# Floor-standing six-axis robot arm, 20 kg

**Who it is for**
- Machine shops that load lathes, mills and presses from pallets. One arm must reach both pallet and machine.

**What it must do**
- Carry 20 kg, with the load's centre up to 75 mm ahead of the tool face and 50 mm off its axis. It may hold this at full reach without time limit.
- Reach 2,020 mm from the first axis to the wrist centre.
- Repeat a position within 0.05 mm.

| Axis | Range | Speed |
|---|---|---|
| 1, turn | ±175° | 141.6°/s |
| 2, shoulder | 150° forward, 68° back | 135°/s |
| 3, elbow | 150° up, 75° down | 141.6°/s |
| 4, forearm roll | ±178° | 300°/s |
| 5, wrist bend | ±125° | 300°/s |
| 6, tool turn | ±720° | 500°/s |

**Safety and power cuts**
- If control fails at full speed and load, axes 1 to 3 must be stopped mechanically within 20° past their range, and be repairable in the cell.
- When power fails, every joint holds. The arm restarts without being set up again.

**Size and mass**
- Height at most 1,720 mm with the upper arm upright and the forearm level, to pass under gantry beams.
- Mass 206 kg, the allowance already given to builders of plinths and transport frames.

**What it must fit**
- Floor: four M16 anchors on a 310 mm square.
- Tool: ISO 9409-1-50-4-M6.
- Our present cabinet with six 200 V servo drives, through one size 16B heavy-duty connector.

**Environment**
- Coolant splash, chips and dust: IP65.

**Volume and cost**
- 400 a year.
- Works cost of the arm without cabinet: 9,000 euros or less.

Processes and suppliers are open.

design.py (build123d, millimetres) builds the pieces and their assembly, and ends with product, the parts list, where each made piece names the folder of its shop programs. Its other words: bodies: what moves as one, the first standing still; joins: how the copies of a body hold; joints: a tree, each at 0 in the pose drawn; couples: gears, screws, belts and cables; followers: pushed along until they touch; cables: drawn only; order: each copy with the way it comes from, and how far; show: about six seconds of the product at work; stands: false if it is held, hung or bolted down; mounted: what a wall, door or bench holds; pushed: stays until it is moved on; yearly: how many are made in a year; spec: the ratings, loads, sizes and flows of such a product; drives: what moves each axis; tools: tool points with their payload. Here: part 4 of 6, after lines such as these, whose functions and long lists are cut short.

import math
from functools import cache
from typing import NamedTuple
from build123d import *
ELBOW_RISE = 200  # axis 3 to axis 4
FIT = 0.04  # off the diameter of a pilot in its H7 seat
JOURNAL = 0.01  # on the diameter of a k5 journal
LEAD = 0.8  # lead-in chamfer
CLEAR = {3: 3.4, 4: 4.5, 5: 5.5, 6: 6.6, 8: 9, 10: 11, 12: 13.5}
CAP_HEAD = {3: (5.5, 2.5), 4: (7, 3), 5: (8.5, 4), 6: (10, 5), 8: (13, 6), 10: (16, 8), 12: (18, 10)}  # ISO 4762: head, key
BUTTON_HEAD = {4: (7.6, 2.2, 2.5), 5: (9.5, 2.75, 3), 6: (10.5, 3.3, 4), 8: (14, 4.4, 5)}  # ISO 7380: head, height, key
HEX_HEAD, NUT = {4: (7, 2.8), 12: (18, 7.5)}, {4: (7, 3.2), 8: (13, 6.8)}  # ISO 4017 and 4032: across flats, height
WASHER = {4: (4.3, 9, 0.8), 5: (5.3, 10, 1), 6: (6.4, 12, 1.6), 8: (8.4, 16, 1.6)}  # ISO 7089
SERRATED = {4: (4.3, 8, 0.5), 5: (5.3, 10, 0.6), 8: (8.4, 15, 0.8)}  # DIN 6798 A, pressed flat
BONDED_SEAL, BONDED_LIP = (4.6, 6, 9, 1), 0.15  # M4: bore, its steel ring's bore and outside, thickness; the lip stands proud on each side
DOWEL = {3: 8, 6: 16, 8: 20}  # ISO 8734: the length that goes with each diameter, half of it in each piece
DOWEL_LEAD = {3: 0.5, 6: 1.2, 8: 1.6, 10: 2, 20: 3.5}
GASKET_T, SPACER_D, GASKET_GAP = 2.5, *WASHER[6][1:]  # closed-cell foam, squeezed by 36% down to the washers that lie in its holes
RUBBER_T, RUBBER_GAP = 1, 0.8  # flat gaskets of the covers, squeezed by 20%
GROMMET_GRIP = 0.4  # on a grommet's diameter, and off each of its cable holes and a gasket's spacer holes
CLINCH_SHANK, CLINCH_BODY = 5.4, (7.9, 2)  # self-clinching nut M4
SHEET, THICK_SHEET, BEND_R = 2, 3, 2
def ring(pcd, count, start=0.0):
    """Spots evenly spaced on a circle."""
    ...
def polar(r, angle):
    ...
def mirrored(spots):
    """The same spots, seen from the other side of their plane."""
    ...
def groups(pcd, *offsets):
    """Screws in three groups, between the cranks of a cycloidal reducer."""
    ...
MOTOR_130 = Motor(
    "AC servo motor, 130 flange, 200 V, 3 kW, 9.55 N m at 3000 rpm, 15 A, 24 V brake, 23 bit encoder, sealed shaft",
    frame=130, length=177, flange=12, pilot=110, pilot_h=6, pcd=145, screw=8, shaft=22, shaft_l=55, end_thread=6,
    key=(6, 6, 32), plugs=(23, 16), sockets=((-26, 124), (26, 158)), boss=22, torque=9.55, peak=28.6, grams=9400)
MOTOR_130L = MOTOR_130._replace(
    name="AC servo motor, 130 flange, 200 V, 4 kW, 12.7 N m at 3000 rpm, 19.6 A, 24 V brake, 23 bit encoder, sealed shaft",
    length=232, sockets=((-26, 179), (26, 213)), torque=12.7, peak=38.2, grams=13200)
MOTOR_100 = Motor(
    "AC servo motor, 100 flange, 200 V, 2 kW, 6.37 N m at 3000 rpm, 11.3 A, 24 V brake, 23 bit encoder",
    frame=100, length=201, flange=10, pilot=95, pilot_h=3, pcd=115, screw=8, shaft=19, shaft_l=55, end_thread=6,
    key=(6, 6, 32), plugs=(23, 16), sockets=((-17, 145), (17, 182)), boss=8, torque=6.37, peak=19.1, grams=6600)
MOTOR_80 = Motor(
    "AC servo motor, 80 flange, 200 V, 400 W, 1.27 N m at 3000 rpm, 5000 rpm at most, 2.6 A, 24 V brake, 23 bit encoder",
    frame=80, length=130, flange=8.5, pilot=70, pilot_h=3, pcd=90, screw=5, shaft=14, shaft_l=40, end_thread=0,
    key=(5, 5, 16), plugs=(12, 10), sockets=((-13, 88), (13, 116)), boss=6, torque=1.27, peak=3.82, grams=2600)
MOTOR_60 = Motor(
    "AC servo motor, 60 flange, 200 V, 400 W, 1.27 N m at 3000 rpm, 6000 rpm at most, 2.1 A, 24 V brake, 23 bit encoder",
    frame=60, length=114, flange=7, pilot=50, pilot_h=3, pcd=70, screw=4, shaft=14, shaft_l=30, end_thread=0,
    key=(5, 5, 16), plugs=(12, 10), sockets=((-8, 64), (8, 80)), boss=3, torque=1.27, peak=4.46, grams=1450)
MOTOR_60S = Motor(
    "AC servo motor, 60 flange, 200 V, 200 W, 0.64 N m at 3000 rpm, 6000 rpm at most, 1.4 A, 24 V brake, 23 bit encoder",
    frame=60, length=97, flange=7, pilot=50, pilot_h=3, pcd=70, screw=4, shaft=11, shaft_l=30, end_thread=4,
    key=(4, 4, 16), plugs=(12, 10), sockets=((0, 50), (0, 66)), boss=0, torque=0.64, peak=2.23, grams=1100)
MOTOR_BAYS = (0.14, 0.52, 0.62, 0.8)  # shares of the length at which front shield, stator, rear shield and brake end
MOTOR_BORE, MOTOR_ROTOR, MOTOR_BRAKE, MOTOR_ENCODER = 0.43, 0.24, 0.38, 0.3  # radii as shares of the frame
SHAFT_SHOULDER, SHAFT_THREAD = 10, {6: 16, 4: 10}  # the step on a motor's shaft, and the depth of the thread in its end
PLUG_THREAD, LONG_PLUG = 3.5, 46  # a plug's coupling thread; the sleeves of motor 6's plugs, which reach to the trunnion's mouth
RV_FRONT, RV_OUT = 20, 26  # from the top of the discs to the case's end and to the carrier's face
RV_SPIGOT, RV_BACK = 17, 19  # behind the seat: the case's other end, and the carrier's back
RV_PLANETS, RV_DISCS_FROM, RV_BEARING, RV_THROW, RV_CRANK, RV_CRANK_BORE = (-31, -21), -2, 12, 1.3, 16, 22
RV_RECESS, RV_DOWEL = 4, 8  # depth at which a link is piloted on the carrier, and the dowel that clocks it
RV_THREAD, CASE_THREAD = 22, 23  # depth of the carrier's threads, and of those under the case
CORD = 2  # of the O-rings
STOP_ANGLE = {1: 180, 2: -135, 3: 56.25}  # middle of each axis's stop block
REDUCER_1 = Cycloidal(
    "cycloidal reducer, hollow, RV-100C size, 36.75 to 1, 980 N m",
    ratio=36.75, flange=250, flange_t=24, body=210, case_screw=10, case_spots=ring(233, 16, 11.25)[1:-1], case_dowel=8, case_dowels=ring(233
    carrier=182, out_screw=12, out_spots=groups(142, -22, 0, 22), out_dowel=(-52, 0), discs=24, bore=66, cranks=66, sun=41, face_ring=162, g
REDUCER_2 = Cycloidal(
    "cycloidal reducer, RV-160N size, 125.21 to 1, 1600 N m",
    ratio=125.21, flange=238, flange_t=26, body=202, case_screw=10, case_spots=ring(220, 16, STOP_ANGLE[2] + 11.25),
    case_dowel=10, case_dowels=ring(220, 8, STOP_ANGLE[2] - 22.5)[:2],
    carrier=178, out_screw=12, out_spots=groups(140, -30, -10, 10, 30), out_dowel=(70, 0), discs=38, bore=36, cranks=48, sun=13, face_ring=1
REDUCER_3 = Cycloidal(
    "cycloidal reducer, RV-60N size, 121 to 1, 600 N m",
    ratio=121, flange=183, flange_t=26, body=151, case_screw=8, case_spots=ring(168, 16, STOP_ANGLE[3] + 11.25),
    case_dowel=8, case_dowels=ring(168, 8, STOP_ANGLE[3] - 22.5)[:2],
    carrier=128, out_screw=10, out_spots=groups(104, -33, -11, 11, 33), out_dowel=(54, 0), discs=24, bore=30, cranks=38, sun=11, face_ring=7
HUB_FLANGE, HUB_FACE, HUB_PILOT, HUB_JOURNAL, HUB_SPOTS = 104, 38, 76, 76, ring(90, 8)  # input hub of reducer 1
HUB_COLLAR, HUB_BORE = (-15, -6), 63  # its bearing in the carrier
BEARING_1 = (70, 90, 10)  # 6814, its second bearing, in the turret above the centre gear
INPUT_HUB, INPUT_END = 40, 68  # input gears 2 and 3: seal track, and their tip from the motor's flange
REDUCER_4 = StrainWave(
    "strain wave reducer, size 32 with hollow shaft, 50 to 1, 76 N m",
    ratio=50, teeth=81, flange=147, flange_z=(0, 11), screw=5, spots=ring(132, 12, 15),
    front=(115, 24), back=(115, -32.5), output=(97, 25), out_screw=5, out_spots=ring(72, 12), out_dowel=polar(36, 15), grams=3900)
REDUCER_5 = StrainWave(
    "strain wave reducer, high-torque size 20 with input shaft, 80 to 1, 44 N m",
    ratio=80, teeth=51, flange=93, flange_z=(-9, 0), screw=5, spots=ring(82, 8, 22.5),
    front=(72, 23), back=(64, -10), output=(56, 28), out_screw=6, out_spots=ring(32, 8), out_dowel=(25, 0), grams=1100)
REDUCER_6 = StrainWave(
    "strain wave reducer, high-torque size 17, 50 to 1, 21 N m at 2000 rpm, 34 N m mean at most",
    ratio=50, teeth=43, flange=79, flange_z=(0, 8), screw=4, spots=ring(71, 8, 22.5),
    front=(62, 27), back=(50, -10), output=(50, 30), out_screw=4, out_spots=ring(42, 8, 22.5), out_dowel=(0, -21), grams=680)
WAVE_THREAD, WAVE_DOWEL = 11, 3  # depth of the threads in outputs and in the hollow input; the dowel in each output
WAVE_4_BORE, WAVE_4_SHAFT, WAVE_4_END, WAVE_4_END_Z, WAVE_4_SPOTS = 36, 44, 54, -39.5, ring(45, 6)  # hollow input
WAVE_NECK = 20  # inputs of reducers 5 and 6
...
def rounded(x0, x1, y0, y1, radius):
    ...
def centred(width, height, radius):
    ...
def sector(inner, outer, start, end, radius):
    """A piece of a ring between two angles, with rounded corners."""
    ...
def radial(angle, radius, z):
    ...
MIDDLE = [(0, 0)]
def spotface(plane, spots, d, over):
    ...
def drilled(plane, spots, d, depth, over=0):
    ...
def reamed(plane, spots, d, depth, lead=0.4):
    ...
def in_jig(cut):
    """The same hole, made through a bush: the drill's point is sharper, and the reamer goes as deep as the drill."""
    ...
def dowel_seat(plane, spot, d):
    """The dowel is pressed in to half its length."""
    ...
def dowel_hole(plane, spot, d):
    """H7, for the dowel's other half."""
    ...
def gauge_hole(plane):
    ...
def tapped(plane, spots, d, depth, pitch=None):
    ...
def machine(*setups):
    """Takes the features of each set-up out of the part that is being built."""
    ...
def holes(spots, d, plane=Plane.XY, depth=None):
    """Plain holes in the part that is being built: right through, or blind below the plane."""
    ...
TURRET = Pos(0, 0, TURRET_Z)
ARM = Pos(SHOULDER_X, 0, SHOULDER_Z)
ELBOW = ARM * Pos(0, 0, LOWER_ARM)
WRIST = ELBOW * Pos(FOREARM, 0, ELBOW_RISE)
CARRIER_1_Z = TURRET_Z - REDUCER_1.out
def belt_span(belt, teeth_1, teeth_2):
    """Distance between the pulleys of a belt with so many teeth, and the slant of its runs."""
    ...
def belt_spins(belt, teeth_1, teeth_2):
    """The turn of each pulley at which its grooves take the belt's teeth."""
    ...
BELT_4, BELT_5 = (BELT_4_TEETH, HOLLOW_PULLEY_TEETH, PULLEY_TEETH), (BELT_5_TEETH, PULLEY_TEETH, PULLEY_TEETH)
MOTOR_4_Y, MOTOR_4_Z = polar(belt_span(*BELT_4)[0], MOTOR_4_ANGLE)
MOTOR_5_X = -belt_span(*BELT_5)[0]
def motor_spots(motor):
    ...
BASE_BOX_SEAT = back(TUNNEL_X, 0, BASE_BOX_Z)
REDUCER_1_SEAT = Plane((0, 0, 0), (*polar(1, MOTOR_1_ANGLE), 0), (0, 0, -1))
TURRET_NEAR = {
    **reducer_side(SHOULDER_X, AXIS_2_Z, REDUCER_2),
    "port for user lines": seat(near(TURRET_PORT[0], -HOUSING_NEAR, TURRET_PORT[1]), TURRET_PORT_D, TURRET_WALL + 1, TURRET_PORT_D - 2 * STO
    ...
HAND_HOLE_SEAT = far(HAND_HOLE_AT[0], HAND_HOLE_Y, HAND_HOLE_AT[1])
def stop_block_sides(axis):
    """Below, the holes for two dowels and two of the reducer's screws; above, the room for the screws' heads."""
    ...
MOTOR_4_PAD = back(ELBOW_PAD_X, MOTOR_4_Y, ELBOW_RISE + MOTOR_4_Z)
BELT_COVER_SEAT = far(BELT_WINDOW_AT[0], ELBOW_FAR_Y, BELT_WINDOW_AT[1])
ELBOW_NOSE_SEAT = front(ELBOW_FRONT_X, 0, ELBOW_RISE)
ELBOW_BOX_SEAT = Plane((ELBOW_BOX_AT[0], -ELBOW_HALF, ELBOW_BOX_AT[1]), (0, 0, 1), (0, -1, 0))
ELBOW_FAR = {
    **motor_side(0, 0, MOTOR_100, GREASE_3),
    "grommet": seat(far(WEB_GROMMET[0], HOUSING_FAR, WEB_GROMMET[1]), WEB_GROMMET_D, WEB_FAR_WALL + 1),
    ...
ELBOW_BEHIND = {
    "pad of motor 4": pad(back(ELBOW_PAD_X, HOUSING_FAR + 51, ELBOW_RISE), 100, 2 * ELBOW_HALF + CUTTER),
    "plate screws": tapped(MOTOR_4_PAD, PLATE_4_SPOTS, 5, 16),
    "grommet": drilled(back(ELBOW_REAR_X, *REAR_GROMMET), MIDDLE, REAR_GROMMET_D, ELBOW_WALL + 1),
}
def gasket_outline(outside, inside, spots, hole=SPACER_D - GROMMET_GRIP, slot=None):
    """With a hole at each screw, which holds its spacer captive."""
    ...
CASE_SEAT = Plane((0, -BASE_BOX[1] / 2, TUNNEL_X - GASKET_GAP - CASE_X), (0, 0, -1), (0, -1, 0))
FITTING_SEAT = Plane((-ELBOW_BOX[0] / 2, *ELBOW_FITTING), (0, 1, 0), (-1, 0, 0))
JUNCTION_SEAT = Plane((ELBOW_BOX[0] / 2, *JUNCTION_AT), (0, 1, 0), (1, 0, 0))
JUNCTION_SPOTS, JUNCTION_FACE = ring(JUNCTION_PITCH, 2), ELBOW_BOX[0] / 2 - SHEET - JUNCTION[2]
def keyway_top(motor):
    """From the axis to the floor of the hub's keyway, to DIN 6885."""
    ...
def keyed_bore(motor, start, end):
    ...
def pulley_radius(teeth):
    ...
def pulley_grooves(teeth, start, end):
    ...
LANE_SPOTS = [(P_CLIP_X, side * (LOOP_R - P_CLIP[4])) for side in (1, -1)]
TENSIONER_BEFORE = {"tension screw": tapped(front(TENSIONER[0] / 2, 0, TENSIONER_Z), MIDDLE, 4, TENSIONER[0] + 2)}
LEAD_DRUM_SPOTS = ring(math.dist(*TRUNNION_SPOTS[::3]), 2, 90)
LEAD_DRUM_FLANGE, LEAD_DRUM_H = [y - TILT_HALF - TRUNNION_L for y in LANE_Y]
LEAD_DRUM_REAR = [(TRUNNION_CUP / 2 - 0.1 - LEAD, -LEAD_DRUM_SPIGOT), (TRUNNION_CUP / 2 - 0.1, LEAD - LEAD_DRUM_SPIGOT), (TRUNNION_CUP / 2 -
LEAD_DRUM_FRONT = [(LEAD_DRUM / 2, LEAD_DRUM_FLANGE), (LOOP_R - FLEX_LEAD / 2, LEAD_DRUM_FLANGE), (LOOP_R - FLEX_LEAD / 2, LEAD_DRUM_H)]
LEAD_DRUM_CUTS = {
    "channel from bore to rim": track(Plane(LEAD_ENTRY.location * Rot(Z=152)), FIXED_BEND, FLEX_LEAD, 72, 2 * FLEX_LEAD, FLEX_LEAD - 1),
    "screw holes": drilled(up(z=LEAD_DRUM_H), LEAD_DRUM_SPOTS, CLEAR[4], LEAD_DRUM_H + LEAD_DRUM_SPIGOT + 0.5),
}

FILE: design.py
def make_cable_drum():
    """Turns with the trunnion; its lid clamps the leads in their channel, so that the plugs take no pull and no bending."""
    with BuildPart() as drum:
        add(turned((0, -LEAD_DRUM_SPIGOT), *LEAD_DRUM_REAR, *LEAD_DRUM_FRONT, (0, LEAD_DRUM_H)))
        holes(MIDDLE, LEAD_DRUM_BORE)
        machine(LEAD_DRUM_CUTS)
    return drum.part


def drum_lid_outline():
    with BuildSketch() as outline:
        Circle(LEAD_DRUM / 2)
        with Locations(*LEAD_DRUM_SPOTS):
            Circle(CLEAR[4] / 2, mode=Mode.SUBTRACT)
    return outline.sketch


def make_drum_lid():
    with BuildPart() as lid:
        extrude(drum_lid_outline(), LEAD_LID_T, dir=(0, 0, 1))
    return lid.part


def lane_outline(grow=0.0):
    with BuildSketch() as outline:
        with Locations((LANE_END_X / 2, 0)):
            SlotCenterToCenter(-LANE_END_X, 2 * (LANE_R + grow))
    return outline.sketch


def make_cable_guide():
    """A flat case for the rolling loop, with a ring round the drum; it keeps the leads off the cover, and z = 0 is the fork's face."""
    floor, roof = [y - FORK_HALF for y in LANE_Y]
    with BuildPart() as guide:
        extrude(up(z=floor - LANE_WALL) * lane_outline(LANE_WALL), roof - floor + 2 * LANE_WALL)
        extrude(up(z=floor) * lane_outline(), roof - floor, mode=Mode.SUBTRACT)
        extrude(up(z=floor) * rounded(*LANE_HATCH, 3), roof, mode=Mode.SUBTRACT)
        extrude(up(z=floor) * sector(LANE_R - 1, LANE_R + LANE_WALL, 95, 220, 0.5), roof - floor + LANE_WALL, dir=(0, 0, 1))
        extrude(rounded(*LANE_WINDOW, 4), floor, mode=Mode.SUBTRACT)
        with Locations(*LANE_SPOTS):
            Cylinder(LANE_FOOT / 2, floor, align=ON)
        holes(MIDDLE, 2 * LANE_R - 0.5)
        holes(LANE_SPOTS, CLEAR[5])
    return guide.part


ADAPTER_OUTSIDE = [(TILT_NOSE_D / 2, -ADAPTER_RIM), (TILT_NOSE_D / 2, ADAPTER_T - 1.5), (TILT_NOSE_D / 2 - 1.5, ADAPTER_T)]

ADAPTER_REAR = [(TILT_PILOT / 2 + 0.4, -ADAPTER_RIM), (TILT_PILOT / 2, 0.4 - ADAPTER_RIM), (TILT_PILOT / 2, 0), (MOTOR_60S.pilot / 2 + 0.5, 0),
                (MOTOR_60S.pilot / 2, 0.5), (MOTOR_60S.pilot / 2, ADAPTER_WEB[0]), (ADAPTER_NECK / 2, ADAPTER_WEB[0])]
ADAPTER_FRONT = [(ADAPTER_NECK / 2, ADAPTER_WEB[1] - SEAL_6[2]), (SEAL_6[1] / 2, ADAPTER_WEB[1] - SEAL_6[2]), (SEAL_6[1] / 2, ADAPTER_WEB[1] - 0.5),
                 (SEAL_6[1] / 2 + 0.5, ADAPTER_WEB[1]), (REDUCER_6.back[0] / 2, ADAPTER_WEB[1]), (REDUCER_6.back[0] / 2, ADAPTER_T - LEAD),
                 (REDUCER_6.back[0] / 2 + LEAD, ADAPTER_T)]
ADAPTER_BEHIND = {"motor screws": tapped(down(), motor_spots(MOTOR_60S), 4, 11), "dowel hole": dowel_hole(down(), *mirrored([ADAPTER_DOWEL]), WAVE_DOWEL)}
ADAPTER_JIG = {"zero hole": gauge_hole(radial(ZERO_6_ANGLE, TILT_NOSE_D / 2, 5))}
ADAPTER_BEFORE = {
    "screw holes": drilled(up(z=ADAPTER_T), ADAPTER_SPOTS, CLEAR[5], ADAPTER_T + 0.5),
    "counterbores": spotface(up(z=ADAPTER_GRIP), ADAPTER_SPOTS, 9, ADAPTER_T - ADAPTER_GRIP),
    "reducer screws": tapped(up(z=ADAPTER_T), REDUCER_6.spots, 4, 10),
}


def make_adapter():
    """Closes the tilting body, with motor 6 behind it and reducer 6 in front."""
    with BuildPart() as adapter:
        add(turned(*ADAPTER_OUTSIDE, *ADAPTER_FRONT[::-1], *ADAPTER_REAR[::-1]))
        machine(ADAPTER_BEHIND, ADAPTER_BEFORE, ADAPTER_JIG)
    return adapter.part


TOOL_GRIP = TOOL_T - 4.5
TOOL_OUTSIDE = [(TOOL_D / 2 - 0.01, -TOOL_RIM), (TOOL_D / 2 - 0.01, TOOL_T - LEAD), (TOOL_D / 2 - LEAD, TOOL_T)]
TOOL_REAR = [(REDUCER_6.output[0] / 2 + 0.4, -TOOL_RIM), (REDUCER_6.output[0] / 2, 0.4 - TOOL_RIM), (REDUCER_6.output[0] / 2, 0), (10, 0)]
TOOL_FRONT = [(10, TOOL_T - TOOL_PILOT_H), (TOOL_PILOT / 2, TOOL_T - TOOL_PILOT_H), (TOOL_PILOT / 2, TOOL_T - 0.4), (TOOL_PILOT / 2 + 0.4, TOOL_T)]
TOOL_CUTS = {
    "screw holes": drilled(up(z=TOOL_T), REDUCER_6.out_spots, CLEAR[4], TOOL_T + 0.5),
    "counterbores": spotface(up(z=TOOL_GRIP), REDUCER_6.out_spots, 7.5, TOOL_T - TOOL_GRIP),
    "tool screws": tapped(up(z=TOOL_T), ring(TOOL_PCD, 4, 45), 6, 8),
    "tool dowel": reamed(up(z=TOOL_T), [polar(TOOL_PCD / 2, 90)], TOOL_DOWEL, 7),
}
TOOL_JIG = {"reducer dowel": in_jig(dowel_seat(down(), *mirrored([REDUCER_6.out_dowel]), WAVE_DOWEL)),
            "zero hole": gauge_hole(radial(ZERO_6_ANGLE, TOOL_D / 2, 3.5))}


def make_tool_flange():
    """Its face is ISO 9409-1-50-4-M6."""
    with BuildPart() as flange:
        add(turned(*TOOL_OUTSIDE, *TOOL_FRONT[::-1], *TOOL_REAR[::-1]))
        machine(TOOL_CUTS, TOOL_JIG)
    return flange.part


# ================================================================ bought: bearings and seals
def rod(d, start, end):
    return turned((0, start), (d / 2, start), (d / 2, end), (0, end))


def hexagon(flats, start, end):
    with BuildPart() as prism:
        with BuildSketch(up(z=start)):
            RegularPolygon(flats / 2, 6, major_radius=False)
        extrude(amount=end - start)
    return prism.part


def make_bearing(bore, outside, width):
    """A ball bearing inside a bought unit."""
    r, h = bore / 2, (outside - bore) / 2
    face = [(r, 0), (r + 0.3 * h, 0), (r + 0.3 * h, 0.6), (r + 0.7 * h, 0.6), (r + 0.7 * h, 0), (r + h, 0)]
    return turned(*face, *[(x, width - z) for x, z in face[::-1]])


def ball_row(bore, outside, width, play=0.0):
    with BuildPart() as row:
        with Locations((0, 0, width / 2)):
            Torus((bore + outside) / 4, 0.14 * (outside - bore) + play)
    return row.part


def make_outer_ring(bore, outside, width):
    with BuildPart() as outer:
        add(sleeve(0.3 * bore + 0.7 * outside, outside, 0, width))
        chamfer(outer.edges().filter_by(GeomType.CIRCLE).group_by(SortBy.RADIUS)[-1], 0.5)
        add(ball_row(bore, outside, width, 0.03), mode=Mode.SUBTRACT)
    return outer.part


def make_inner_ring(bore, outside, width):
    """With its row of balls."""
    with BuildPart() as inner:
        add(sleeve(bore, 0.7 * bore + 0.3 * outside, 0, width))
        chamfer(inner.edges().filter_by(GeomType.CIRCLE).group_by(SortBy.RADIUS)[0], 0.5)
        add(ball_row(bore, outside, width))
    return inner.part


def make_shaft_seal(bore, outside, width):
    """DIN 3760 A; its open side looks up, toward the grease."""
    r, h = bore / 2, (outside - bore) / 2
    case = [(0.93, 0), (1, 0.1), (1, 0.9), (0.93, 1), (0.76, 1), (0.72, 0.95), (0.72, 0.28)]
    lip = [(0.3, 0.28), (0.25, 0.42), (0.36, 0.6), (0.36, 0.88), (0.23, 0.95), (0, 0.72), (0.2, 0.28), (0.22, 0)]
    return turned(*[(r + a * h, b * width) for a, b in case], *[(r + a * width, b * width) for a, b in lip])


def make_o_ring(bore):
    with BuildPart() as seal:
        Torus((bore + CORD) / 2, CORD / 2)
    return seal.part


def make_circlip():
    inner, wide, lug = CIRCLIP[0] / 2, 6.6, 8.1
    with BuildPart() as clip:
        with BuildSketch():
            with Locations((0, 0.2 * wide)):
                Circle(inner + 0.8 * wide)
            Rectangle(20, inner + lug, align=(Align.CENTER, Align.MAX))
            Circle(inner, mode=Mode.SUBTRACT)
            Rectangle(8, 2 * inner, align=(Align.CENTER, Align.MAX), mode=Mode.SUBTRACT)
            with Locations((-7, -inner - lug / 2), (7, -inner - lug / 2)):
                Circle(1.5, mode=Mode.SUBTRACT)
        extrude(amount=CIRCLIP[1])
    return clip.part


def make_bore_clip():
    groove, thickness, width = BORE_CLIP
    with BuildPart() as clip:
        with BuildSketch():
            Circle(groove / 2)
            Circle(groove / 2 - width, mode=Mode.SUBTRACT)
            Rectangle(16, groove, align=(Align.CENTER, Align.MAX), mode=Mode.SUBTRACT)
        extrude(amount=thickness)
    return clip.part


# ================================================================ bought: servo motors
def bays(motor):
    """The z at which the front shield, the stator's bay, the rear shield and the brake's bay end."""
    return [-share * motor.length for share in MOTOR_BAYS]


def motor_bearing(motor):
    return motor.shaft + 3, motor.shaft + 3 + 0.2 * motor.frame, round(0.07 * motor.length)


def motor_outline(motor, inset=0.0):
    with BuildSketch() as outline:
        Rectangle(motor.frame - 2 * inset, motor.frame - 2 * inset)
        Circle(motor.pcd / 2 - inset, mode=Mode.INTERSECT)
        with Locations(*motor_spots(motor)):
            Circle(0.65 * CAP_HEAD[motor.screw][0] + inset, mode=Mode.SUBTRACT)
    return outline.sketch


def motor_sockets(motor):
    """Power, then encoder; x is the way in which an angled plug's cable leaves."""
    return [Plane((motor.frame / 2 + motor.boss, side, -behind), (0, 0, 1), (1, 0, 0)) for side, behind in motor.sockets]


@cache
def make_motor_housing(motor):
    front_z, stator_z, shield_z, cap_z = bays(motor)
    journal, race, width = motor_bearing(motor)
    bore, neck = MOTOR_BORE * motor.frame, journal / 2 + 0.5
    with BuildPart() as housing:
        with BuildSketch():
            RectangleRounded(motor.frame, motor.frame, 0.09 * motor.frame)
            with Locations(*motor_spots(motor)):
                Circle(CLEAR[motor.screw] / 2, mode=Mode.SUBTRACT)
        extrude(amount=-motor.flange)
        add(turned((0, 0), ((motor.pilot - FIT) / 2, 0), ((motor.pilot - FIT) / 2, motor.pilot_h - 0.5),
                   (motor.pilot / 2 - 0.5, motor.pilot_h), (0, motor.pilot_h)))
        extrude(motor_outline(motor, 0.8), -motor.length)
        for start, end in ((-motor.flange, front_z), (front_z - 1, shield_z), (shield_z - 1, cap_z), (cap_z - 1, 2 - motor.length)):  # shields, frame and cap, with their seams
            extrude(up(z=start) * motor_outline(motor), end - start)
        add(turned((0.38 * motor.frame, -motor.length), (0.7 * motor.frame, -motor.length), (0.7 * motor.frame, 0.26 * motor.frame - motor.length)),
            mode=Mode.SUBTRACT)  # the cap's bevel
        for socket, thread in zip(motor_sockets(motor), motor.plugs):
            with Locations(socket):
                Cylinder(0.62 * thread, motor.boss + 2, align=UNDER)
                Cylinder(thread / 2, PLUG_THREAD, align=UNDER, mode=Mode.SUBTRACT)
        add(turned((0, motor.pilot_h), (neck, motor.pilot_h), (neck, front_z + width), (race / 2, front_z + width), (race / 2, front_z), (bore, front_z),
                   (bore, stator_z), (race / 2, stator_z),
                   (race / 2, stator_z - width), (neck, stator_z - width), (neck, shield_z), (MOTOR_BRAKE * motor.frame, shield_z),
                   (MOTOR_BRAKE * motor.frame, cap_z),
                   (MOTOR_ENCODER * motor.frame, cap_z), (MOTOR_ENCODER * motor.frame, 3 - motor.length), (0, 3 - motor.length)), mode=Mode.SUBTRACT)
    return housing.part


def make_motor_stator(motor):
    """Laminations, with the end windings to each side."""
    front_z, stator_z, _, _ = bays(motor)
    inner, outer, head = MOTOR_ROTOR * motor.frame + 0.5, MOTOR_BORE * motor.frame, 0.07 * motor.length
    end = [(inner, head), (inner + 2, head), (inner + 3, 2), (outer - 3, 2), (outer - 2, head), (outer, head)]
    return turned(*[(r, stator_z + z) for r, z in end], *[(r, front_z - z) for r, z in end[::-1]])


def key_seat(motor):
    """The underside of the key, whose back looks along +x."""
    width, height, length = motor.key
    return Plane((keyway_top(motor) - height - 0.3, 0, motor.shaft_l - 2 - length / 2), (0, 0, 1), (1, 0, 0))


def make_key(motor):
    """DIN 6885 A."""
    width, height, length = motor.key
    with BuildPart() as key:
        with BuildSketch():
            SlotOverall(length, width)
        extrude(amount=height)
    return key.part


def make_motor_rotor(motor):
    """Shaft, magnets, brake disc and the encoder's stub."""
    front_z, stator_z, shield_z, cap_z = bays(motor)
    r, journal, drum, head = (motor.shaft - 0.01) / 2, motor_bearing(motor)[0] / 2 - 0.02, MOTOR_ROTOR * motor.frame, 0.07 * motor.length
    brake = MOTOR_BRAKE * motor.frame - 4
    with BuildPart() as rotor:
        add(turned((0, motor.shaft_l), (r - 0.5, motor.shaft_l), (r, motor.shaft_l - 0.5), (r, SHAFT_SHOULDER), (journal, SHAFT_SHOULDER),
                   (journal, front_z - 0.05), (journal + 1.5, front_z - 0.05),
                   (journal + 1.5, front_z - head), (drum, front_z - head), (drum, stator_z + head), (journal + 1.5, stator_z + head),
                   (journal + 1.5, stator_z + 0.05), (journal, stator_z + 0.05),
                   (journal, shield_z - 3), (brake, shield_z - 3), (brake, shield_z - 6), (4, shield_z - 6), (4, cap_z - 8), (0, cap_z - 8)))
        with Locations(key_seat(motor)):
            add(make_key(motor), mode=Mode.SUBTRACT)
        if motor.end_thread:
            holes(MIDDLE, motor.end_thread, up(z=motor.shaft_l), SHAFT_THREAD[motor.end_thread])
    return rotor.part


def make_motor_brake(motor):
    """Magnet, armature and pressure plate round the rotor's disc."""
    _, _, shield_z, cap_z = bays(motor)
    r, neck = MOTOR_BRAKE * motor.frame, motor_bearing(motor)[0] / 2 + 1
    return turned((neck, shield_z), (r, shield_z), (r, cap_z), (neck, cap_z), (neck, shield_z - 6.2), (r - 3, shield_z - 6.2),
                  (r - 3, shield_z - 2.8), (neck, shield_z - 2.8))


def make_motor_encoder(motor):
    cap_z, r = bays(motor)[-1], MOTOR_ENCODER * motor.frame
    return turned((4.2, cap_z), (r, cap_z), (r, cap_z - 4), (r - 2, cap_z - 4), (r - 2, 5 - motor.length), (0, 5 - motor.length),
                  (0, cap_z - 9), (4.2, cap_z - 9))


def plug_length(thread):
    return 1.8 * thread


def angled_outlet(thread):
    return front(plug_length(thread), 0, 1.4 * thread)


def plug_outlet(motor, k):
    """Where the cable leaves a motor's power plug (0) or its encoder's (1); those in the wrist are straight."""
    if motor.frame > MOTOR_60.frame:
        return angled_outlet(motor.plugs[k])
    return up(z=LONG_PLUG if motor is MOTOR_60S else plug_length(motor.plugs[k]))


@cache
def make_straight_plug(thread, length=None):
    end = length or plug_length(thread)
    return turned((0, 0.5 - PLUG_THREAD), (thread / 2, 0.5 - PLUG_THREAD), (thread / 2, 0), (0.6 * thread, 0), (0.6 * thread, end - (0.4 if length else 1.2) * thread),
                  (0.53 * thread, end - (0.35 if length else 1.15) * thread), (0.53 * thread, end - 0.1 * thread), (0.4 * thread, end), (0, end))


@cache
def make_angled_plug(thread):
    with BuildPart() as plug:
        add(make_straight_plug(thread))
        with Locations(angled_outlet(thread)):
            Cylinder(0.38 * thread, plug_length(thread), align=UNDER)
            add(hexagon(0.9 * thread, -0.6 * thread, -0.1 * thread))
    return plug.part


# ================================================================ bought: cycloidal reducers
def main_bearing(reducer):
    return reducer.carrier - 14, reducer.body - 12, RV_BEARING


def output_seal(reducer):
    """Its lip is drawn into the carrier, and its rim into the case."""
    return reducer.carrier - 1, reducer.body - 11.6, RV_FRONT - RV_BEARING - 2


def crank_spots(reducer):
    return ring(2 * reducer.cranks, 3)


def pillars(reducer, start, end, play=0.0):
    """The three posts that join the carrier's halves through the discs."""
    with BuildPart() as posts:
        with Locations(*[(x, y, start) for x, y in groups(0.68 * reducer.carrier, 0)]):
            Cylinder(0.1 * reducer.carrier + play, end - start, align=ON)
    return posts.part


def make_cycloidal_case(reducer):
    """The ring of pins, with the flange and a rebate for an O-ring."""
    r, bore, rebate = (reducer.body - FIT) / 2, main_bearing(reducer)[1] / 2, reducer.body / 2 - 0.8 * CORD
    with BuildPart() as case:
        add(turned((bore, -RV_SPIGOT), (rebate, -RV_SPIGOT), (rebate, 1.35 * CORD - RV_SPIGOT), (r, 1.35 * CORD - RV_SPIGOT), (r, 0), (reducer.flange / 2, 0),
                   (reducer.flange / 2, reducer.flange_t),
                   (r, reducer.flange_t), (r, reducer.front), (bore, reducer.front), (bore, reducer.discs + 1), (bore - 4, reducer.discs + 1),
                   (bore - 4, RV_DISCS_FROM - 1), (bore, RV_DISCS_FROM - 1)))
        holes(reducer.case_spots, CLEAR[reducer.case_screw])
        holes(reducer.case_dowels, reducer.case_dowel)
    return case.part


def make_cycloidal_carrier(reducer):
    r, journal, bore = reducer.carrier / 2, main_bearing(reducer)[0] / 2 - 0.02, reducer.bore / 2
    low, high, face = RV_DISCS_FROM - 1, reducer.discs + 1, reducer.out
    with BuildPart() as carrier:
        add(turned((bore, high), (journal, high), (journal, high + RV_BEARING + 0.05), (r - FIT / 2, high + RV_BEARING + 0.05), (r - FIT / 2, face - LEAD),
                   (r - LEAD, face), (bore, face)))
        add(pillars(reducer, low, high))
        add(turned((bore, low), (journal, low), (journal, low - RV_BEARING - 0.05), (journal + 4, low - RV_BEARING - 0.05),
                   (journal + 4, -RV_BACK), (bore, -RV_BACK)))
        add(sleeve(reducer.face_ring - 0.6, reducer.face_ring + 2 * CORD + 0.6, face - 0.8 * CORD, face), mode=Mode.SUBTRACT)
        holes(reducer.out_spots, reducer.out_screw, up(z=face), RV_THREAD)
        holes([reducer.out_dowel], RV_DOWEL, up(z=face), DOWEL[RV_DOWEL] / 2 + 1)
        holes(crank_spots(reducer), RV_CRANK, down(z=-RV_BACK), RV_BACK + high + 2)
        if reducer is REDUCER_1:
            holes(crank_spots(reducer), RV_CRANK_BORE, up(z=face), face - high)  # open, so that the grease passes the cranks' bearings
            add(rod(HUB_JOURNAL + 0.06, -RV_BACK, HUB_COLLAR[1]), mode=Mode.SUBTRACT)
            add(rod(HUB_JOURNAL + 6.06, HUB_COLLAR[0] - 0.05, HUB_COLLAR[1] + 0.05), mode=Mode.SUBTRACT)
    return carrier.part


def disc_levels(reducer):
    """Each disc's underside and top, and its throw."""
    middle = (RV_DISCS_FROM + reducer.discs) / 2
    return [(RV_DISCS_FROM, middle - 0.25, RV_THROW), (middle + 0.25, reducer.discs, -RV_THROW)]


def make_cycloidal_discs(reducer):
    """The three cranks with their planet gears, and the two discs on them, half a turn apart."""
    rim = main_bearing(reducer)[1] / 2 - 4.2 - RV_THROW
    with BuildPart() as discs:
        for low, high, throw in disc_levels(reducer):
            with Locations((throw, 0)):
                add(sleeve(reducer.bore + 2 * RV_THROW, 2 * rim, low, high))
        add(pillars(reducer, RV_DISCS_FROM, reducer.discs, 2 * RV_THROW), mode=Mode.SUBTRACT)
        with Locations(*crank_spots(reducer)):
            add(rod(RV_CRANK, RV_PLANETS[0], reducer.discs + 3))
            add(rod(2 * (reducer.cranks - reducer.sun - 0.3), *RV_PLANETS))
    return discs.part


def make_input_hub():
    """The hollow sun of reducer 1, with the flange for the centre gear and a journal above it."""
    bore, sun, pilot, journal, end = HUB_BORE / 2, REDUCER_1.sun, (HUB_PILOT - FIT) / 2, (BEARING_1[0] + JOURNAL) / 2, -GEAR_ROOM_Z - BEARING_1[2]
    with BuildPart() as hub:
        add(turned((bore, HUB_COLLAR[1]), (HUB_JOURNAL / 2 + 3, HUB_COLLAR[1]), (HUB_JOURNAL / 2 + 3, HUB_COLLAR[0]), (HUB_JOURNAL / 2, HUB_COLLAR[0]),
                   (HUB_JOURNAL / 2, -RV_BACK - 0.05), (sun, -RV_BACK - 0.05), (sun, RV_PLANETS[0] - 0.3), (HUB_FLANGE / 2, RV_PLANETS[0] - 0.3),
                   (HUB_FLANGE / 2, -HUB_FACE), (pilot, -HUB_FACE), (pilot, 0.5 - GEAR_ROOM_Z), (pilot - 0.5, -GEAR_ROOM_Z), (journal, -GEAR_ROOM_Z),
                   (journal, end + LEAD), (journal - LEAD, end), (bore, end)))
        holes(HUB_SPOTS, 5, down(z=-HUB_FACE), HUB_FACE + RV_PLANETS[0])
    return hub.part


def make_input_gear(reducer, motor):
    """Sold with its reducer and bored for the motor; z = 0 is the motor's flange."""
    with BuildPart() as gear:
        add(turned((0, SHAFT_SHOULDER), (INPUT_HUB / 2, SHAFT_SHOULDER), (INPUT_HUB / 2, motor.shaft_l - 4), (INPUT_HUB / 2 - 1.6, motor.shaft_l + 1.7),
                   (reducer.sun, motor.shaft_l + 1.7), (reducer.sun, INPUT_END), (0, INPUT_END)))
        add(keyed_bore(motor, 0, motor.shaft_l + 0.5), mode=Mode.SUBTRACT)
        holes(MIDDLE, CLEAR[6])
    return gear.part


# ================================================================ bought: strain wave reducers
def wave_levels(reducer):
    """Where the back plate ends, the teeth begin and end, and the output's hub begins."""
    rear = reducer.back[1]
    return rear + 5, rear + 7, rear + 17, reducer.output[1] - WAVE_THREAD - 0.04 * reducer.output[0]


def wave_neck(reducer):
    """Diameter of the input where it leaves the housing."""
    return WAVE_4_END if reducer is REDUCER_4 else WAVE_NECK


def roller_row(reducer, play=0.0):
    r, z, half = reducer.output[0] / 2, (wave_levels(reducer)[-1] + reducer.front[1]) / 2, 0.035 * reducer.output[0] + play
    return turned((r - half, z), (r, z - half), (r + half, z), (r, z + half))


def make_crossed_rollers(reducer):
    return roller_row(reducer)


def make_wave_housing(reducer):
    """Back plate, circular spline, flange and the bearing's outer ring; reducer 6 is open behind, and goes on over its wave generator."""
    plate, teeth_from, teeth_to, hub = wave_levels(reducer)
    neck, room, teeth, bore = wave_neck(reducer) / 2 + 0.03, reducer.teeth / 2 + 2, reducer.teeth / 2 + 0.1, reducer.output[0] / 2 + 0.05
    (fore, fore_z), (rear, rear_z), (low, high) = reducer.front, reducer.back, reducer.flange_z
    fore, rear, rim = [(d - FIT) / 2 for d in (fore, rear, reducer.flange)]
    neck = teeth if reducer is REDUCER_6 else neck
    with BuildPart() as housing:
        add(turned((neck, rear_z), (rear - 0.5, rear_z), (rear, rear_z + 0.5), (rear, low), (rim, low), (rim, high), (fore, high), (fore, fore_z - 0.5),
                   (fore - 0.5, fore_z), (bore, fore_z), (bore, hub - 0.3),
                   (room, hub - 0.3), (room, teeth_to), (teeth, teeth_to), (teeth, teeth_from), (room, teeth_from), (room, plate), (neck, plate)))
        add(roller_row(reducer), mode=Mode.SUBTRACT)
        holes(reducer.spots, CLEAR[reducer.screw])
    return housing.part


def make_wave_output(reducer):
    """The flexspline's cup, with the output hub that is the bearing's inner ring."""
    _, teeth_from, _, hub = wave_levels(reducer)
    r, face, cup = (reducer.output[0] - FIT) / 2, reducer.output[1], reducer.teeth / 2
    with BuildPart() as output:
        add(turned((0, face), (r - 0.5, face), (r, face - 0.5), (r, hub), (cup, hub), (cup, teeth_from), (cup - 0.8, teeth_from), (cup - 0.8, hub), (0, hub)))
        add(roller_row(reducer, 0.04), mode=Mode.SUBTRACT)
        holes(reducer.out_spots, reducer.out_screw, up(z=face), WAVE_THREAD)
        holes([reducer.out_dowel], WAVE_DOWEL, up(z=face), DOWEL[WAVE_DOWEL] / 2 + 1)
        if reducer is REDUCER_4:
            holes(MIDDLE, WAVE_4_BORE)
            holes(MIDDLE, WAVE_4_PILOT, up(z=face), WAVE_4_PILOT_H)
            holes(MIDDLE, WAVE_4_SHAFT + 0.06, down(z=hub), 6)
    return output.part


def make_wave_generator(reducer):
    """The cam with its thin bearing: on a hollow shaft in reducer 4, a keyed shaft in 5, and a keyed hub in 6."""
    plate, teeth_from, teeth_to, hub = wave_levels(reducer)
    with BuildPart() as generator:
        add(rod(reducer.teeth - 1.7, teeth_from + 1, teeth_to - 1))
        add(rod(wave_neck(reducer) + 4, plate + 0.05, teeth_from + 1))
        if reducer is REDUCER_4:
            add(rod(WAVE_4_END - FIT, WAVE_4_END_Z, teeth_from))
            add(rod(WAVE_4_SHAFT, teeth_from, hub + 5.95))
            holes(MIDDLE, WAVE_4_BORE)
            holes(WAVE_4_SPOTS, 4, down(z=WAVE_4_END_Z), WAVE_THREAD)
        elif reducer is REDUCER_5:
            add(rod(WAVE_NECK, -SHAFT_SHOULDER, hub - 0.05))
            add(rod(MOTOR_60.shaft - 0.01, -MOTOR_60.shaft_l, 0))
            with Locations(down().location * key_seat(MOTOR_60).location):
                add(make_key(MOTOR_60), mode=Mode.SUBTRACT)
        else:
            start, end = [z - ADAPTER_T for z in WAVE_6_HUB]
            add(turned((0, start), (WAVE_NECK / 2 - 0.5, start), (WAVE_NECK / 2, start + 1.5), (WAVE_NECK / 2, end), (0, end)))
            add(rod(motor_bearing(MOTOR_60S)[0] + 0.5, start, SHAFT_SHOULDER - ADAPTER_T), mode=Mode.SUBTRACT)
            add(keyed_bore(MOTOR_60S, start, end - WAVE_6_END), mode=Mode.SUBTRACT)
            holes(MIDDLE, CLEAR[MOTOR_60S.end_thread])
    return generator.part


# ================================================================ bought: belts and pulleys
@cache
def make_pulley():
    r, start = pulley_radius(PULLEY_TEETH), PULLEY_HUB_L + PULLEY_FLANGE_T
    end = start + PULLEY_FACE
    with BuildPart() as pulley:
        add(turned((0, 0), (PULLEY_HUB / 2, 0), (PULLEY_HUB / 2, PULLEY_HUB_L), (PULLEY_FLANGE / 2, PULLEY_HUB_L),
                   (PULLEY_FLANGE / 2, start), (r, start), (r, end),
                   (PULLEY_FLANGE / 2, end), (PULLEY_FLANGE / 2, end + PULLEY_FLANGE_T), (0, end + PULLEY_FLANGE_T)))
        add(pulley_grooves(PULLEY_TEETH, start, end), mode=Mode.SUBTRACT)
        add(keyed_bore(MOTOR_60, 0, end + PULLEY_FLANGE_T), mode=Mode.SUBTRACT)
        holes(MIDDLE, 4, far(0, PULLEY_HUB / 2, PULLEY_HUB_L / 2), PULLEY_HUB / 2)
    return pulley.part


def make_belt(belt, teeth_1, teeth_2):
    """Round the first pulley at the origin and the second on +x."""
    span, slant = belt_span(belt, teeth_1, teeth_2)
    r1, r2 = (n * BELT_PITCH / (2 * math.pi) for n in (teeth_1, teeth_2))
    run, wrap = span * math.cos(slant), r2 * (math.pi - 2 * slant)

    def point(s, out):
        """So far along the loop, clockwise from the top of the first pulley, and so far outside the pitch line."""
        if s < run:
            return (r1 + out) * math.sin(slant) + s * math.cos(slant), (r1 + out) * math.cos(slant) - s * math.sin(slant)
        if s < run + wrap:
            x, y = polar(r2 + out, 90 - math.degrees(slant + (s - run) / r2))
            return span + x, y
        if s < 2 * run + wrap:
            x, y = point(2 * run + wrap - s - 1e-9, out)
            return x, -y
        return polar(r1 + out, math.degrees(slant - (s - 2 * run - wrap) / r1) - 90)

    tooth = [(-u, depth) for u, depth in BELT_TOOTH[::-1]] + BELT_TOOTH
    (x1, y1), (x2, y2) = point(0, BELT_BACK), point(run, BELT_BACK)
    with BuildPart() as loop:
        with BuildSketch():
            with BuildLine():
                Line((x2, y2), (x1, y1))
                ThreePointArc((x1, y1), (-r1 - BELT_BACK, 0), (x1, -y1))
                Line((x1, -y1), (x2, -y2))
                ThreePointArc((x2, -y2), (span + r2 + BELT_BACK, 0), (x2, y2))
            make_face()
            Polygon(*[point((k + 0.5) * BELT_PITCH + u, -BELT_LAND - depth) for k in range(belt) for u, depth in tooth][::-1], align=None, mode=Mode.SUBTRACT)
        extrude(amount=BELT_W / 2, both=True)
    return loop.part


# ================================================================ bought: connectors and fittings
def make_socket_gasket():
    """Lies under the whole flange, round the screws too, and is drawn into the panel."""
    outline = gasket_outline(centred(*SOCKET_FLANGE[:2], 4), centred(SOCKET_CUTOUT[0] - 1, SOCKET_CUTOUT[1] - 1, 2), SOCKET_SPOTS, SOCKET_FEET[0])
    with BuildPart() as gasket:
        extrude(up(z=SOCKET_FEET[1]) * outline, SOCKET_GASKET_T, dir=(0, 0, -1))
    return gasket.part


def make_socket():
    """Bulkhead housing of size 16B with its insert; z = 0 is the panel."""
    with BuildPart() as socket:
        with BuildSketch():
            RectangleRounded(*SOCKET_FLANGE[:2], 4)
        extrude(amount=SOCKET_FLANGE[2])
        holes(SOCKET_SPOTS, CLEAR[4])
        with BuildSketch():
            RectangleRounded(SOCKET_BODY[0] - 1, SOCKET_BODY[1], 5)
        extrude(amount=SOCKET_BODY[2])
        with BuildSketch():
            RectangleRounded(SOCKET_CUTOUT[0] - 1, SOCKET_CUTOUT[1] - 1, 2)
        extrude(amount=-SOCKET_INSERT - THICK_SHEET)
        add(make_socket_gasket(), mode=Mode.SUBTRACT)
    return socket.part


def make_hood():
    width, height, z = SOCKET_BODY
    with BuildPart() as hood:
        for level, size in ((z, (width - 1, height - 3)), (z + 0.45 * HOOD_L, (width - 1, height - 5)), (z + HOOD_L, (width - 3, HOOD_END))):
            with BuildSketch(up(z=level)):
                RectangleRounded(*size, 8)
        loft(ruled=True)
        add(hexagon(HOOD_GLAND[0], z + HOOD_L, z + HOOD_L + 7))
        add(turned((0, z + HOOD_L), (HOOD_GLAND[0] / 2 - 1, z + HOOD_L), (HOOD_GLAND[0] / 2 - 1, z + HOOD_L + HOOD_GLAND[1] - 5),
                   (HOOD_GLAND[0] / 2 - 6, z + HOOD_L + HOOD_GLAND[1]), (0, z + HOOD_L + HOOD_GLAND[1])))
    return hood.part


def make_latch():
    """The lever that draws the hood down on its housing."""
    width, height, z = SOCKET_BODY
    with BuildPart() as latch:
        with BuildSketch(up(z=z - 14)):
            RectangleRounded(width + 3, height + 4, 7)
            RectangleRounded(width - 1, height, 5, mode=Mode.SUBTRACT)
        extrude(amount=13)
        with Locations(*[(side * (width / 2 + 0.5), y, z - 2) for side in (-1, 1) for y in (-height / 4, height / 4)]):
            Box(2, 14, 16, align=ON)
    return latch.part


FITTING_TURN = polar(FITTING_BEND, 45)
FITTING_MOUTH = Plane((FITTING_BEND - FITTING_TURN[0], 0, FITTING_HEX + FITTING_TURN[1]), (0, 1, 0), (1, 0, 1)).offset(FITTING_END)


def make_conduit_fitting():
    """An elbow of 45 degrees, M32 x 1.5, that bends toward +x."""
    with BuildPart() as fitting:
        add(rod(FITTING_THREAD, -FITTING_NECK, 0))
        add(hexagon(FITTING_D - 3, 0, FITTING_HEX))
        holes(MIDDLE, FITTING_BORE)
        with BuildSketch(up(z=FITTING_HEX)):
            Circle(CONDUIT_D / 2)
            Circle(FITTING_BORE / 2, mode=Mode.SUBTRACT)
        revolve(axis=Axis((FITTING_BEND, 0, FITTING_HEX), (0, 1, 0)), revolution_arc=45)
        with Locations(FITTING_MOUTH):
            add(sleeve(FITTING_BORE, FITTING_D, -FITTING_END, 0))
    return fitting.part


def make_fitting_nut():
    with BuildPart() as nut:
        add(hexagon(FITTING_D - 3, 0, 7))
        holes(MIDDLE, FITTING_THREAD)
    return nut.part


def junction_spot(socket):
    _, y, depth = JUNCTION_SOCKETS[socket]
    return y - JUNCTION_AT[0], depth - JUNCTION_AT[1]


def make_junction_block():
    """Hangs under z = 0; the trunks and the motors' leads plug into its underside."""
    with BuildPart() as block:
        extrude(centred(*JUNCTION[:2], 3), -JUNCTION[2])
        holes(JUNCTION_SPOTS, 4, up(), 10)
        for socket, (thread, _, _) in JUNCTION_SOCKETS.items():
            holes(MIDDLE, thread, down(*junction_spot(socket), -JUNCTION[2]), PLUG_THREAD)
    return block.part


def make_grommet(hole, wall, ways=()):
    """Its collar lies on z = 0 and its barb behind the wall; it grips each cable in a hole of its own, and without any it is a blanking plug."""
    r = (hole + GROMMET_GRIP) / 2
    with BuildPart() as grommet:
        add(turned((0, -wall - 4), (r - 0.8, -wall - 4), (r + 0.6, -wall - 0.5), (r, -wall), (r, 0), (r + 3.5, 0), (r + 3.5, 1.5), (r + 2.5, 2.5), (0, 2.5)))
        for x, y, d in ways:
            holes([(x, y)], d - GROMMET_GRIP)
    return grommet.part


def make_ring_terminal():
    """Its palm lies on z = 0, and the wire leaves upward."""
    hole, palm, thickness, barrel, place, top = LUG
    with BuildPart() as lug:
        Cylinder(palm / 2, thickness, align=ON)
        Box(place + barrel / 2, barrel, thickness, align=(Align.MIN, Align.CENTER, Align.MIN))
        with Locations((place, 0)):
            Cylinder(barrel / 2 - 0.1, top, align=ON)
        holes(MIDDLE, hole)
    return lug.part


P_CLIP_R = P_CLIP[0] / 2 + P_CLIP[2] + P_CLIP[3]


def make_p_clip():
    """Band and rubber liner as one; its screw is at the origin, and its loop on +y."""
    bundle, width, band, _, reach = P_CLIP
    with BuildPart() as clip:
        with BuildSketch():
            Circle(width / 2)
            Rectangle(width, reach, align=(Align.CENTER, Align.MIN))
            Circle(WASHER[5][0] / 2, mode=Mode.SUBTRACT)
        extrude(amount=2 * band)
        with Locations(front(0, reach, P_CLIP_R)):
            Cylinder(P_CLIP_R - 0.05, width)
            Cylinder(bundle / 2, width, mode=Mode.SUBTRACT)
    return clip.part


def make_fork_plug():
    """Snaps into the partition's window, through which the forearm screws are driven."""
    r, wall = FORK_WINDOW / 2, FORK_PARTITION
    return turned((r - 0.8, -wall - 3), (r + 0.8, -wall), (r, -wall), (r, 0), (r + 1.5, 0), (r + 1.5, 1.5), (r, 2.5), (0, 2.5), (0, 0),
                  (r - 3, 0), (r - 3, -wall - 3))


def make_cell():
    return rod(CELL[0], -CELL[1] / 2, CELL[1] / 2)


# ================================================================ bought: screws
def screw(d, length, head, key=0.0):
    """A shank below z = 0, under a head given by its corners (radius, z)."""
    with BuildPart() as part:
        add(turned((0, -length), (0.39 * d, -length), (d / 2, 0.12 * d - length), (d / 2, 0), *head, (0, head[-1][1])))
        if key:
            add(hexagon(key, head[-1][1] - 0.6 * key, head[-1][1]), mode=Mode.SUBTRACT)
    return part.part


@cache
def make_cap_screw(d, length):
    head, key = CAP_HEAD[d]
    return screw(d, length, [(head / 2, 0), (head / 2, 0.9 * d), (0.45 * head, d)], key)


@cache
def make_button_screw(d, length):
    head, height, key = BUTTON_HEAD[d]
    return screw(d, length, [(head / 2, 0), (head / 2, 0.15 * height), (0.44 * head, 0.45 * height), (0.33 * head, 0.8 * height), (0.2 * head, height)], key)


@cache
def make_hex_bolt(d, length):
    flats, height = HEX_HEAD[d]
    with BuildPart() as bolt:
        add(screw(d, length, [(d / 2, height)]))
        add(hexagon(flats, 0, height))
    return bolt.part


@cache
def make_tapping_screw(length):
    return turned((0, -length), (0.3, -length), (1.45, 2.3 - length), (1.45, 0), (2.75, 0), (2.75, 1.4), (1.8, 2.4), (0, 2.4))


@cache
def make_headless_screw(d, length, key):
    """A set screw, or a plug to DIN 906."""
    with BuildPart() as part:
        add(turned((0, -length), (d / 2 - 0.45, -length), (d / 2, 0.48 - length), (d / 2, 0), (0, 0)))
        add(hexagon(key, -min(0.45 * length, d), 0), mode=Mode.SUBTRACT)
    return part.part


def make_eye_plug():
    """DIN 6921."""
    flange, thickness, flats, height = EYE_PLUG
    with BuildPart() as plug:
        add(screw(TURRET_EYE, TURRET_EYE_BOSS, [(flange / 2, 0), (flange / 2, thickness), (flats / 2 - 1, 2 * thickness)]))
        add(hexagon(flats, thickness, height))
    return plug.part


@cache
def make_washer(d):
    bore, outside, thickness = WASHER[d]
    return sleeve(bore, outside, 0, thickness)


@cache
def make_serrated_washer(d):
    """Its teeth, which cut through the coat, are left out"""
    bore, outside, thickness = SERRATED[d]
    return sleeve(bore, outside, 0, thickness)


def make_seal_ring():
    """The steel ring of a bonded seal, which takes the screw's load."""
    return sleeve(*BONDED_SEAL[1:3], 0, BONDED_SEAL[3])


def make_seal_lip():
    """Its rubber, as it is before head and sheet press it flat."""
    bore, ring_bore, _, thickness = BONDED_SEAL
    return sleeve(bore, ring_bore, -BONDED_LIP, thickness + BONDED_LIP)


@cache
def make_nut(d):
    flats, height = NUT[d]
    with BuildPart() as nut:
        add(hexagon(flats, 0, height))
        holes(MIDDLE, d)
    return nut.part

@cache
def make_clinch_nut():
    return turned((2, -0.9), (CLINCH_SHANK / 2, -0.9), (CLINCH_SHANK / 2, 0), (CLINCH_BODY[0] / 2, 0),
                  (CLINCH_BODY[0] / 2, CLINCH_BODY[1]), (2, CLINCH_BODY[1]))


@cache
def make_dowel(d, length):
    """ISO 8734; its chamfered end, which is pressed in, lies on z = 0."""
    lead = DOWEL_LEAD[d]
    with BuildPart() as pin:
        with Locations((0, 0, lead)):
            Cylinder(d / 2, length - lead, align=ON)
        fillet(pin.edges().sort_by(Axis.Z)[-1], 0.08 * d)
        Cone(d / 2 - lead * slope(15), d / 2, lead, align=ON)
    return pin.part


# ================================================================ where the pieces stand
FLOOR = Pos(0, 0, 0)
OVER = Rot(180, 0, 0)
MOTORS = {1: MOTOR_130, 2: MOTOR_130L, 3: MOTOR_100, 4: MOTOR_80, 5: MOTOR_60, 6: MOTOR_60S}
REDUCERS = {1: REDUCER_1, 2: REDUCER_2, 3: REDUCER_3, 4: REDUCER_4, 5: REDUCER_5, 6: REDUCER_6}
MOTOR_AT = {
    1: TURRET * down(*MOTOR_1_AT, MOTOR_1_Z).location,
    2: ARM * near(y=MOTOR_Y).location * Rot(Z=-90),
    3: ELBOW * near(y=MOTOR_Y).location * Rot(Z=90),
    4: ELBOW * front(ELBOW_PAD_X - PLATE_4[2], MOTOR_4_Y, ELBOW_RISE + MOTOR_4_Z).location * Rot(Z=180),
    5: WRIST * near(MOTOR_5_X, -FORK_HALF).location * Rot(Z=180),
    6: WRIST * front(TILT_FACE_X).location,
}
REDUCER_AT = {
    1: TURRET * REDUCER_1_SEAT.location,
    2: ARM * near(y=SEAT_Y).location,
    3: ELBOW * near(y=SEAT_Y).location,
    4: ELBOW * ELBOW_NOSE_SEAT.location,
    5: WRIST * far(y=-FORK_HALF).location,
    6: WRIST * front(TILT_FACE_X + ADAPTER_T).location,
}
CARRIER_AT = {**REDUCER_AT, 1: TURRET * OVER}
BELT_4_AT = REDUCER_AT[4] * Pos(0, 0, ELBOW_PAD_X - PLATE_4[2] + BELT_FROM[4] - ELBOW_FRONT_X) * Rot(Z=MOTOR_4_ANGLE)
BELT_5_AT = WRIST * near(y=-FORK_HALF - BELT_FROM[5]).location * Rot(Z=180)
ROTOR_AT = {  # each turned so that its teeth mesh
    **MOTOR_AT,
    1: MOTOR_AT[1] * Rot(Z=180 - MOTOR_1_ANGLE + 180 / PINION_TEETH),
    4: MOTOR_AT[4] * Rot(Z=MOTOR_4_ANGLE - 180 + belt_spins(*BELT_4)[1]),
    5: MOTOR_AT[5] * Rot(Z=belt_spins(*BELT_5)[1]),
}
INPUT_4_AT = REDUCER_AT[4] * Rot(Z=MOTOR_4_ANGLE + belt_spins(*BELT_4)[0])
INPUT_5_AT = BELT_5_AT * Pos(0, 0, -BELT_FROM[5]) * Rot(Z=belt_spins(*BELT_5)[0])
PULLEYS_AT = [shaft * Pos(0, 0, PULLEY_FROM[axis]) for axis, shaft in ((4, ROTOR_AT[4]), (5, ROTOR_AT[5]), (5, INPUT_5_AT))]
HOLLOW_PULLEY_AT = INPUT_4_AT * Pos(0, 0, WAVE_4_END_Z - HOLLOW_PULLEY_L)
GEAR_AT = TURRET * Pos(0, 0, HUB_FACE) * Rot(Z=MOTOR_1_ANGLE)
PLUG_TURNS = {1: 90, 3: 90}
PLUGS_AT = {axis: [MOTOR_AT[axis] * socket.location * Rot(Z=PLUG_TURNS.get(axis, 0)) for socket in motor_sockets(motor)] for axis, motor in MOTORS.items()}
STOPS_AT = {axis: REDUCER_AT[axis] * Pos(0, 0, REDUCERS[axis].flange_t) * Rot(Z=STOP_ANGLE[axis]) for axis in STOPS}
SLIDER_AT = Rot(Z=STOP_ANGLE[1]) * near(SLIDER_R, 0, SLIDER_Z).location
SHOES_AT = [SLIDER_AT * turn * Pos(0, 0, -SLIDER_L / 2) for turn in (FLOOR, OVER)]


def harness_frames():
    """The bundle's section at each end of its bends, from the cable tube back to the connector box; z looks toward the turret."""
    points = [Vector(0, 0, CARRIER_1_Z - PEDESTAL_T), *map(Vector, HARNESS_LOOP), Vector(TUNNEL_X - GASKET_GAP - SHEET, 0, BASE_BOX_Z)]
    ways, across = [(b - a).normalized() for a, b in zip(points, points[1:])], Vector(1, 0, 0)
    frames = [Plane(points[0], across, -ways[0])]
    for point, before, after in zip(points[1:], ways, ways[1:]):
        angle = before.get_angle(after)
        frames.append(Plane(point - before * HARNESS_BEND * slope(angle / 2), across, -before))
        across = across.rotate(Axis((0, 0, 0), before.cross(after)), angle)
        frames.append(Plane(point + after * HARNESS_BEND * slope(angle / 2), across, -after))
    return [*frames, Plane(points[-1], across, -ways[-1])]


SQUEEZED = Pos(0, 0, (GASKET_GAP - GASKET_T) / 2)  # a gasket is drawn into both its faces
RUBBER_SQUEEZED = Pos(0, 0, (RUBBER_GAP - RUBBER_T) / 2)
HATCH_AT = down(z=HATCH_Z).location
TUBE_1_AT = Pos(0, 0, CARRIER_1_Z - TUBE_1_COLLAR_T)
BASE_BOX_AT = BASE_BOX_SEAT.offset(GASKET_GAP).location
BASE_LUG_AT = BASE_BOX_SEAT.location * Pos(*BASE_EARTH) * Rot(Z=90)
HARNESS_GROMMET_AT = harness_frames()[-1].location * OVER
NAME_PLATE_FRAME = near(NAME_PLATE_AT[0], -BASE_BOX[0] / 2, NAME_PLATE_AT[1]).location
SOCKET_AT = BASE_BOX_AT * Pos(0, 0, BASE_BOX[2] + GASKET_GAP + THICK_SHEET)
CASE_SEAT_AT = BASE_BOX_AT * CASE_SEAT.location
CASE_AT = CASE_SEAT_AT * Pos(0, 0, GASKET_GAP)
CASE_GROMMET_AT = CASE_SEAT_AT * down(*CASE_CABLE, -SHEET).location
BOARD_AT = CASE_AT * Pos(BOARD_X, 0, BOARD_Z)
TURRET_FITTING_AT = TURRET * TURRET_NEAR["conduit fitting"].plane.location
CLAMPS_AT = [ARM * down(ARM_MIDDLE_X, CLAMP_Y, z).location * Rot(Y=180 * k) for k, z in enumerate(CLAMP_Z)]  # their chamfers look apart
PLATE_CARRIER_AT = ARM * near(y=CLAMP_Y - CLAMP[2]).location
CABLE_PLATE_AT = PLATE_CARRIER_AT * Pos(0, 0, CARRIER[1])
TUBE_GROMMET_AT = TURRET * Pos(0, 0, TUBE_GROMMET_Z[1])
HAND_COVER_AT = TURRET * HAND_HOLE_SEAT.offset(RUBBER_GAP).location
TURRET_GROMMET_AT = HAND_COVER_AT * Pos(0, 0, THICK_SHEET)
BELT_COVER_AT = ELBOW * BELT_COVER_SEAT.offset(RUBBER_GAP).location
WEB_GROMMET_AT, REAR_GROMMET_AT = [ELBOW * side["grommet"].plane.location for side in (ELBOW_FAR, ELBOW_BEHIND)]
ELBOW_BOX_FRAME = ELBOW * ELBOW_BOX_SEAT.offset(GASKET_GAP).location
ELBOW_LUG_AT = ELBOW * ELBOW_BOX_SEAT.location * Pos(*ELBOW_EARTH) * Rot(Z=180)
ELBOW_LID_AT = ELBOW_BOX_FRAME * Pos(0, 0, ELBOW_BOX[2] + GASKET_GAP)
ELBOW_FITTING_AT = ELBOW_BOX_FRAME * FITTING_SEAT.location
FITTING_NUT_AT = ELBOW_FITTING_AT * down(z=-SHEET).location
JUNCTION_FRAME = ELBOW_BOX_FRAME * JUNCTION_SEAT.offset(-SHEET).location
JUNCTION_PLUGS_AT = {socket: JUNCTION_FRAME * down(*junction_spot(socket), -JUNCTION[2]).location for socket in JUNCTION_SOCKETS}
BUFFER_AT = ELBOW * Pos(ELBOW_FRONT_X, BUFFER_Y, BUFFER_Z)
PLATE_4_AT = ELBOW * MOTOR_4_PAD.location
SHAFT_4_AT = REDUCER_AT[4] * Pos(0, 0, REDUCER_4.output[1])
FOREARM_AT = SHAFT_4_AT * Pos(0, 0, SHAFT_4_L)
PLATE_5_AT = WRIST * far(MOTOR_5_X, -FORK_HALF - PLATE_5[2]).location
TENSIONER_AT = WRIST * near(TENSIONER_X, -FORK_HALF).location
TENSION_SCREW_AT = TENSIONER_AT * TENSIONER_BEFORE["tension screw"].plane.location
TRUNNION_AT = WRIST * far(y=TILT_HALF).location
COVER_SEATS_AT = [WRIST * side(FORK_MIDDLE_X).offset(FORK_HALF).location for side in (near, far)]
COVERS_AT = [place * Pos(0, 0, RUBBER_GAP) for place in COVER_SEATS_AT]
LANE_AT = WRIST * far(y=FORK_HALF).location
P_CLIP_FRAME, LANE_SCREW_AT = [LANE_AT * Pos(*spot, LANE_Y[0] - FORK_HALF) for spot in LANE_SPOTS]
LEAD_DRUM_AT = TRUNNION_AT * Pos(0, 0, TRUNNION_L)
LEAD_LID_AT = LEAD_DRUM_AT * Pos(0, 0, LEAD_DRUM_H)
TOOL_AT = REDUCER_AT[6] * Pos(0, 0, REDUCER_6.output[1])


def at(frame, spots=MIDDLE, z=0.0, turn=FLOOR):
    return [frame * Pos(x, y, z) * turn for x, y in spots]


def into(frame, cut, grip=0.0):
    """The places of the screws of a machined feature, which bear so far above its plane."""
    return at(frame * cut.plane.location, cut.spots, grip)


def on_motor(axis):
    return at(MOTOR_AT[axis], motor_spots(MOTORS[axis]), -MOTORS[axis].flange, OVER)


def on_case(axis):
    return at(REDUCER_AT[axis], REDUCERS[axis].case_spots, REDUCERS[axis].flange_t)


def on_stop(axis):
    return into(STOPS_AT[axis] * Pos(0, 0, STOP_GRIP) * OVER, stop_block_sides(axis)[0]["screw holes"])


def dowel(body, frame, cut):
    """The dowel that is pressed into a link."""
    d = round(cut.size)
    return f"Dowel pin {d}x{DOWEL[d]}", body, into(frame, cut, -cut.depth)


def stop_dowels(axis):
    reducer = REDUCERS[axis]
    end = reducer.flange_t + STOP_DOWEL_SUNK - STOP_DOWEL_L
    return f"Dowel pin {reducer.case_dowel}x{STOP_DOWEL_L}", HOUSINGS[axis], at(REDUCER_AT[axis], reducer.case_dowels, end)


def junction_plug(socket):
    return f"Straight plug M{JUNCTION_SOCKETS[socket][0]}" + (f" key {JUNCTION_KEYS[socket]}" if socket in JUNCTION_KEYS else "")
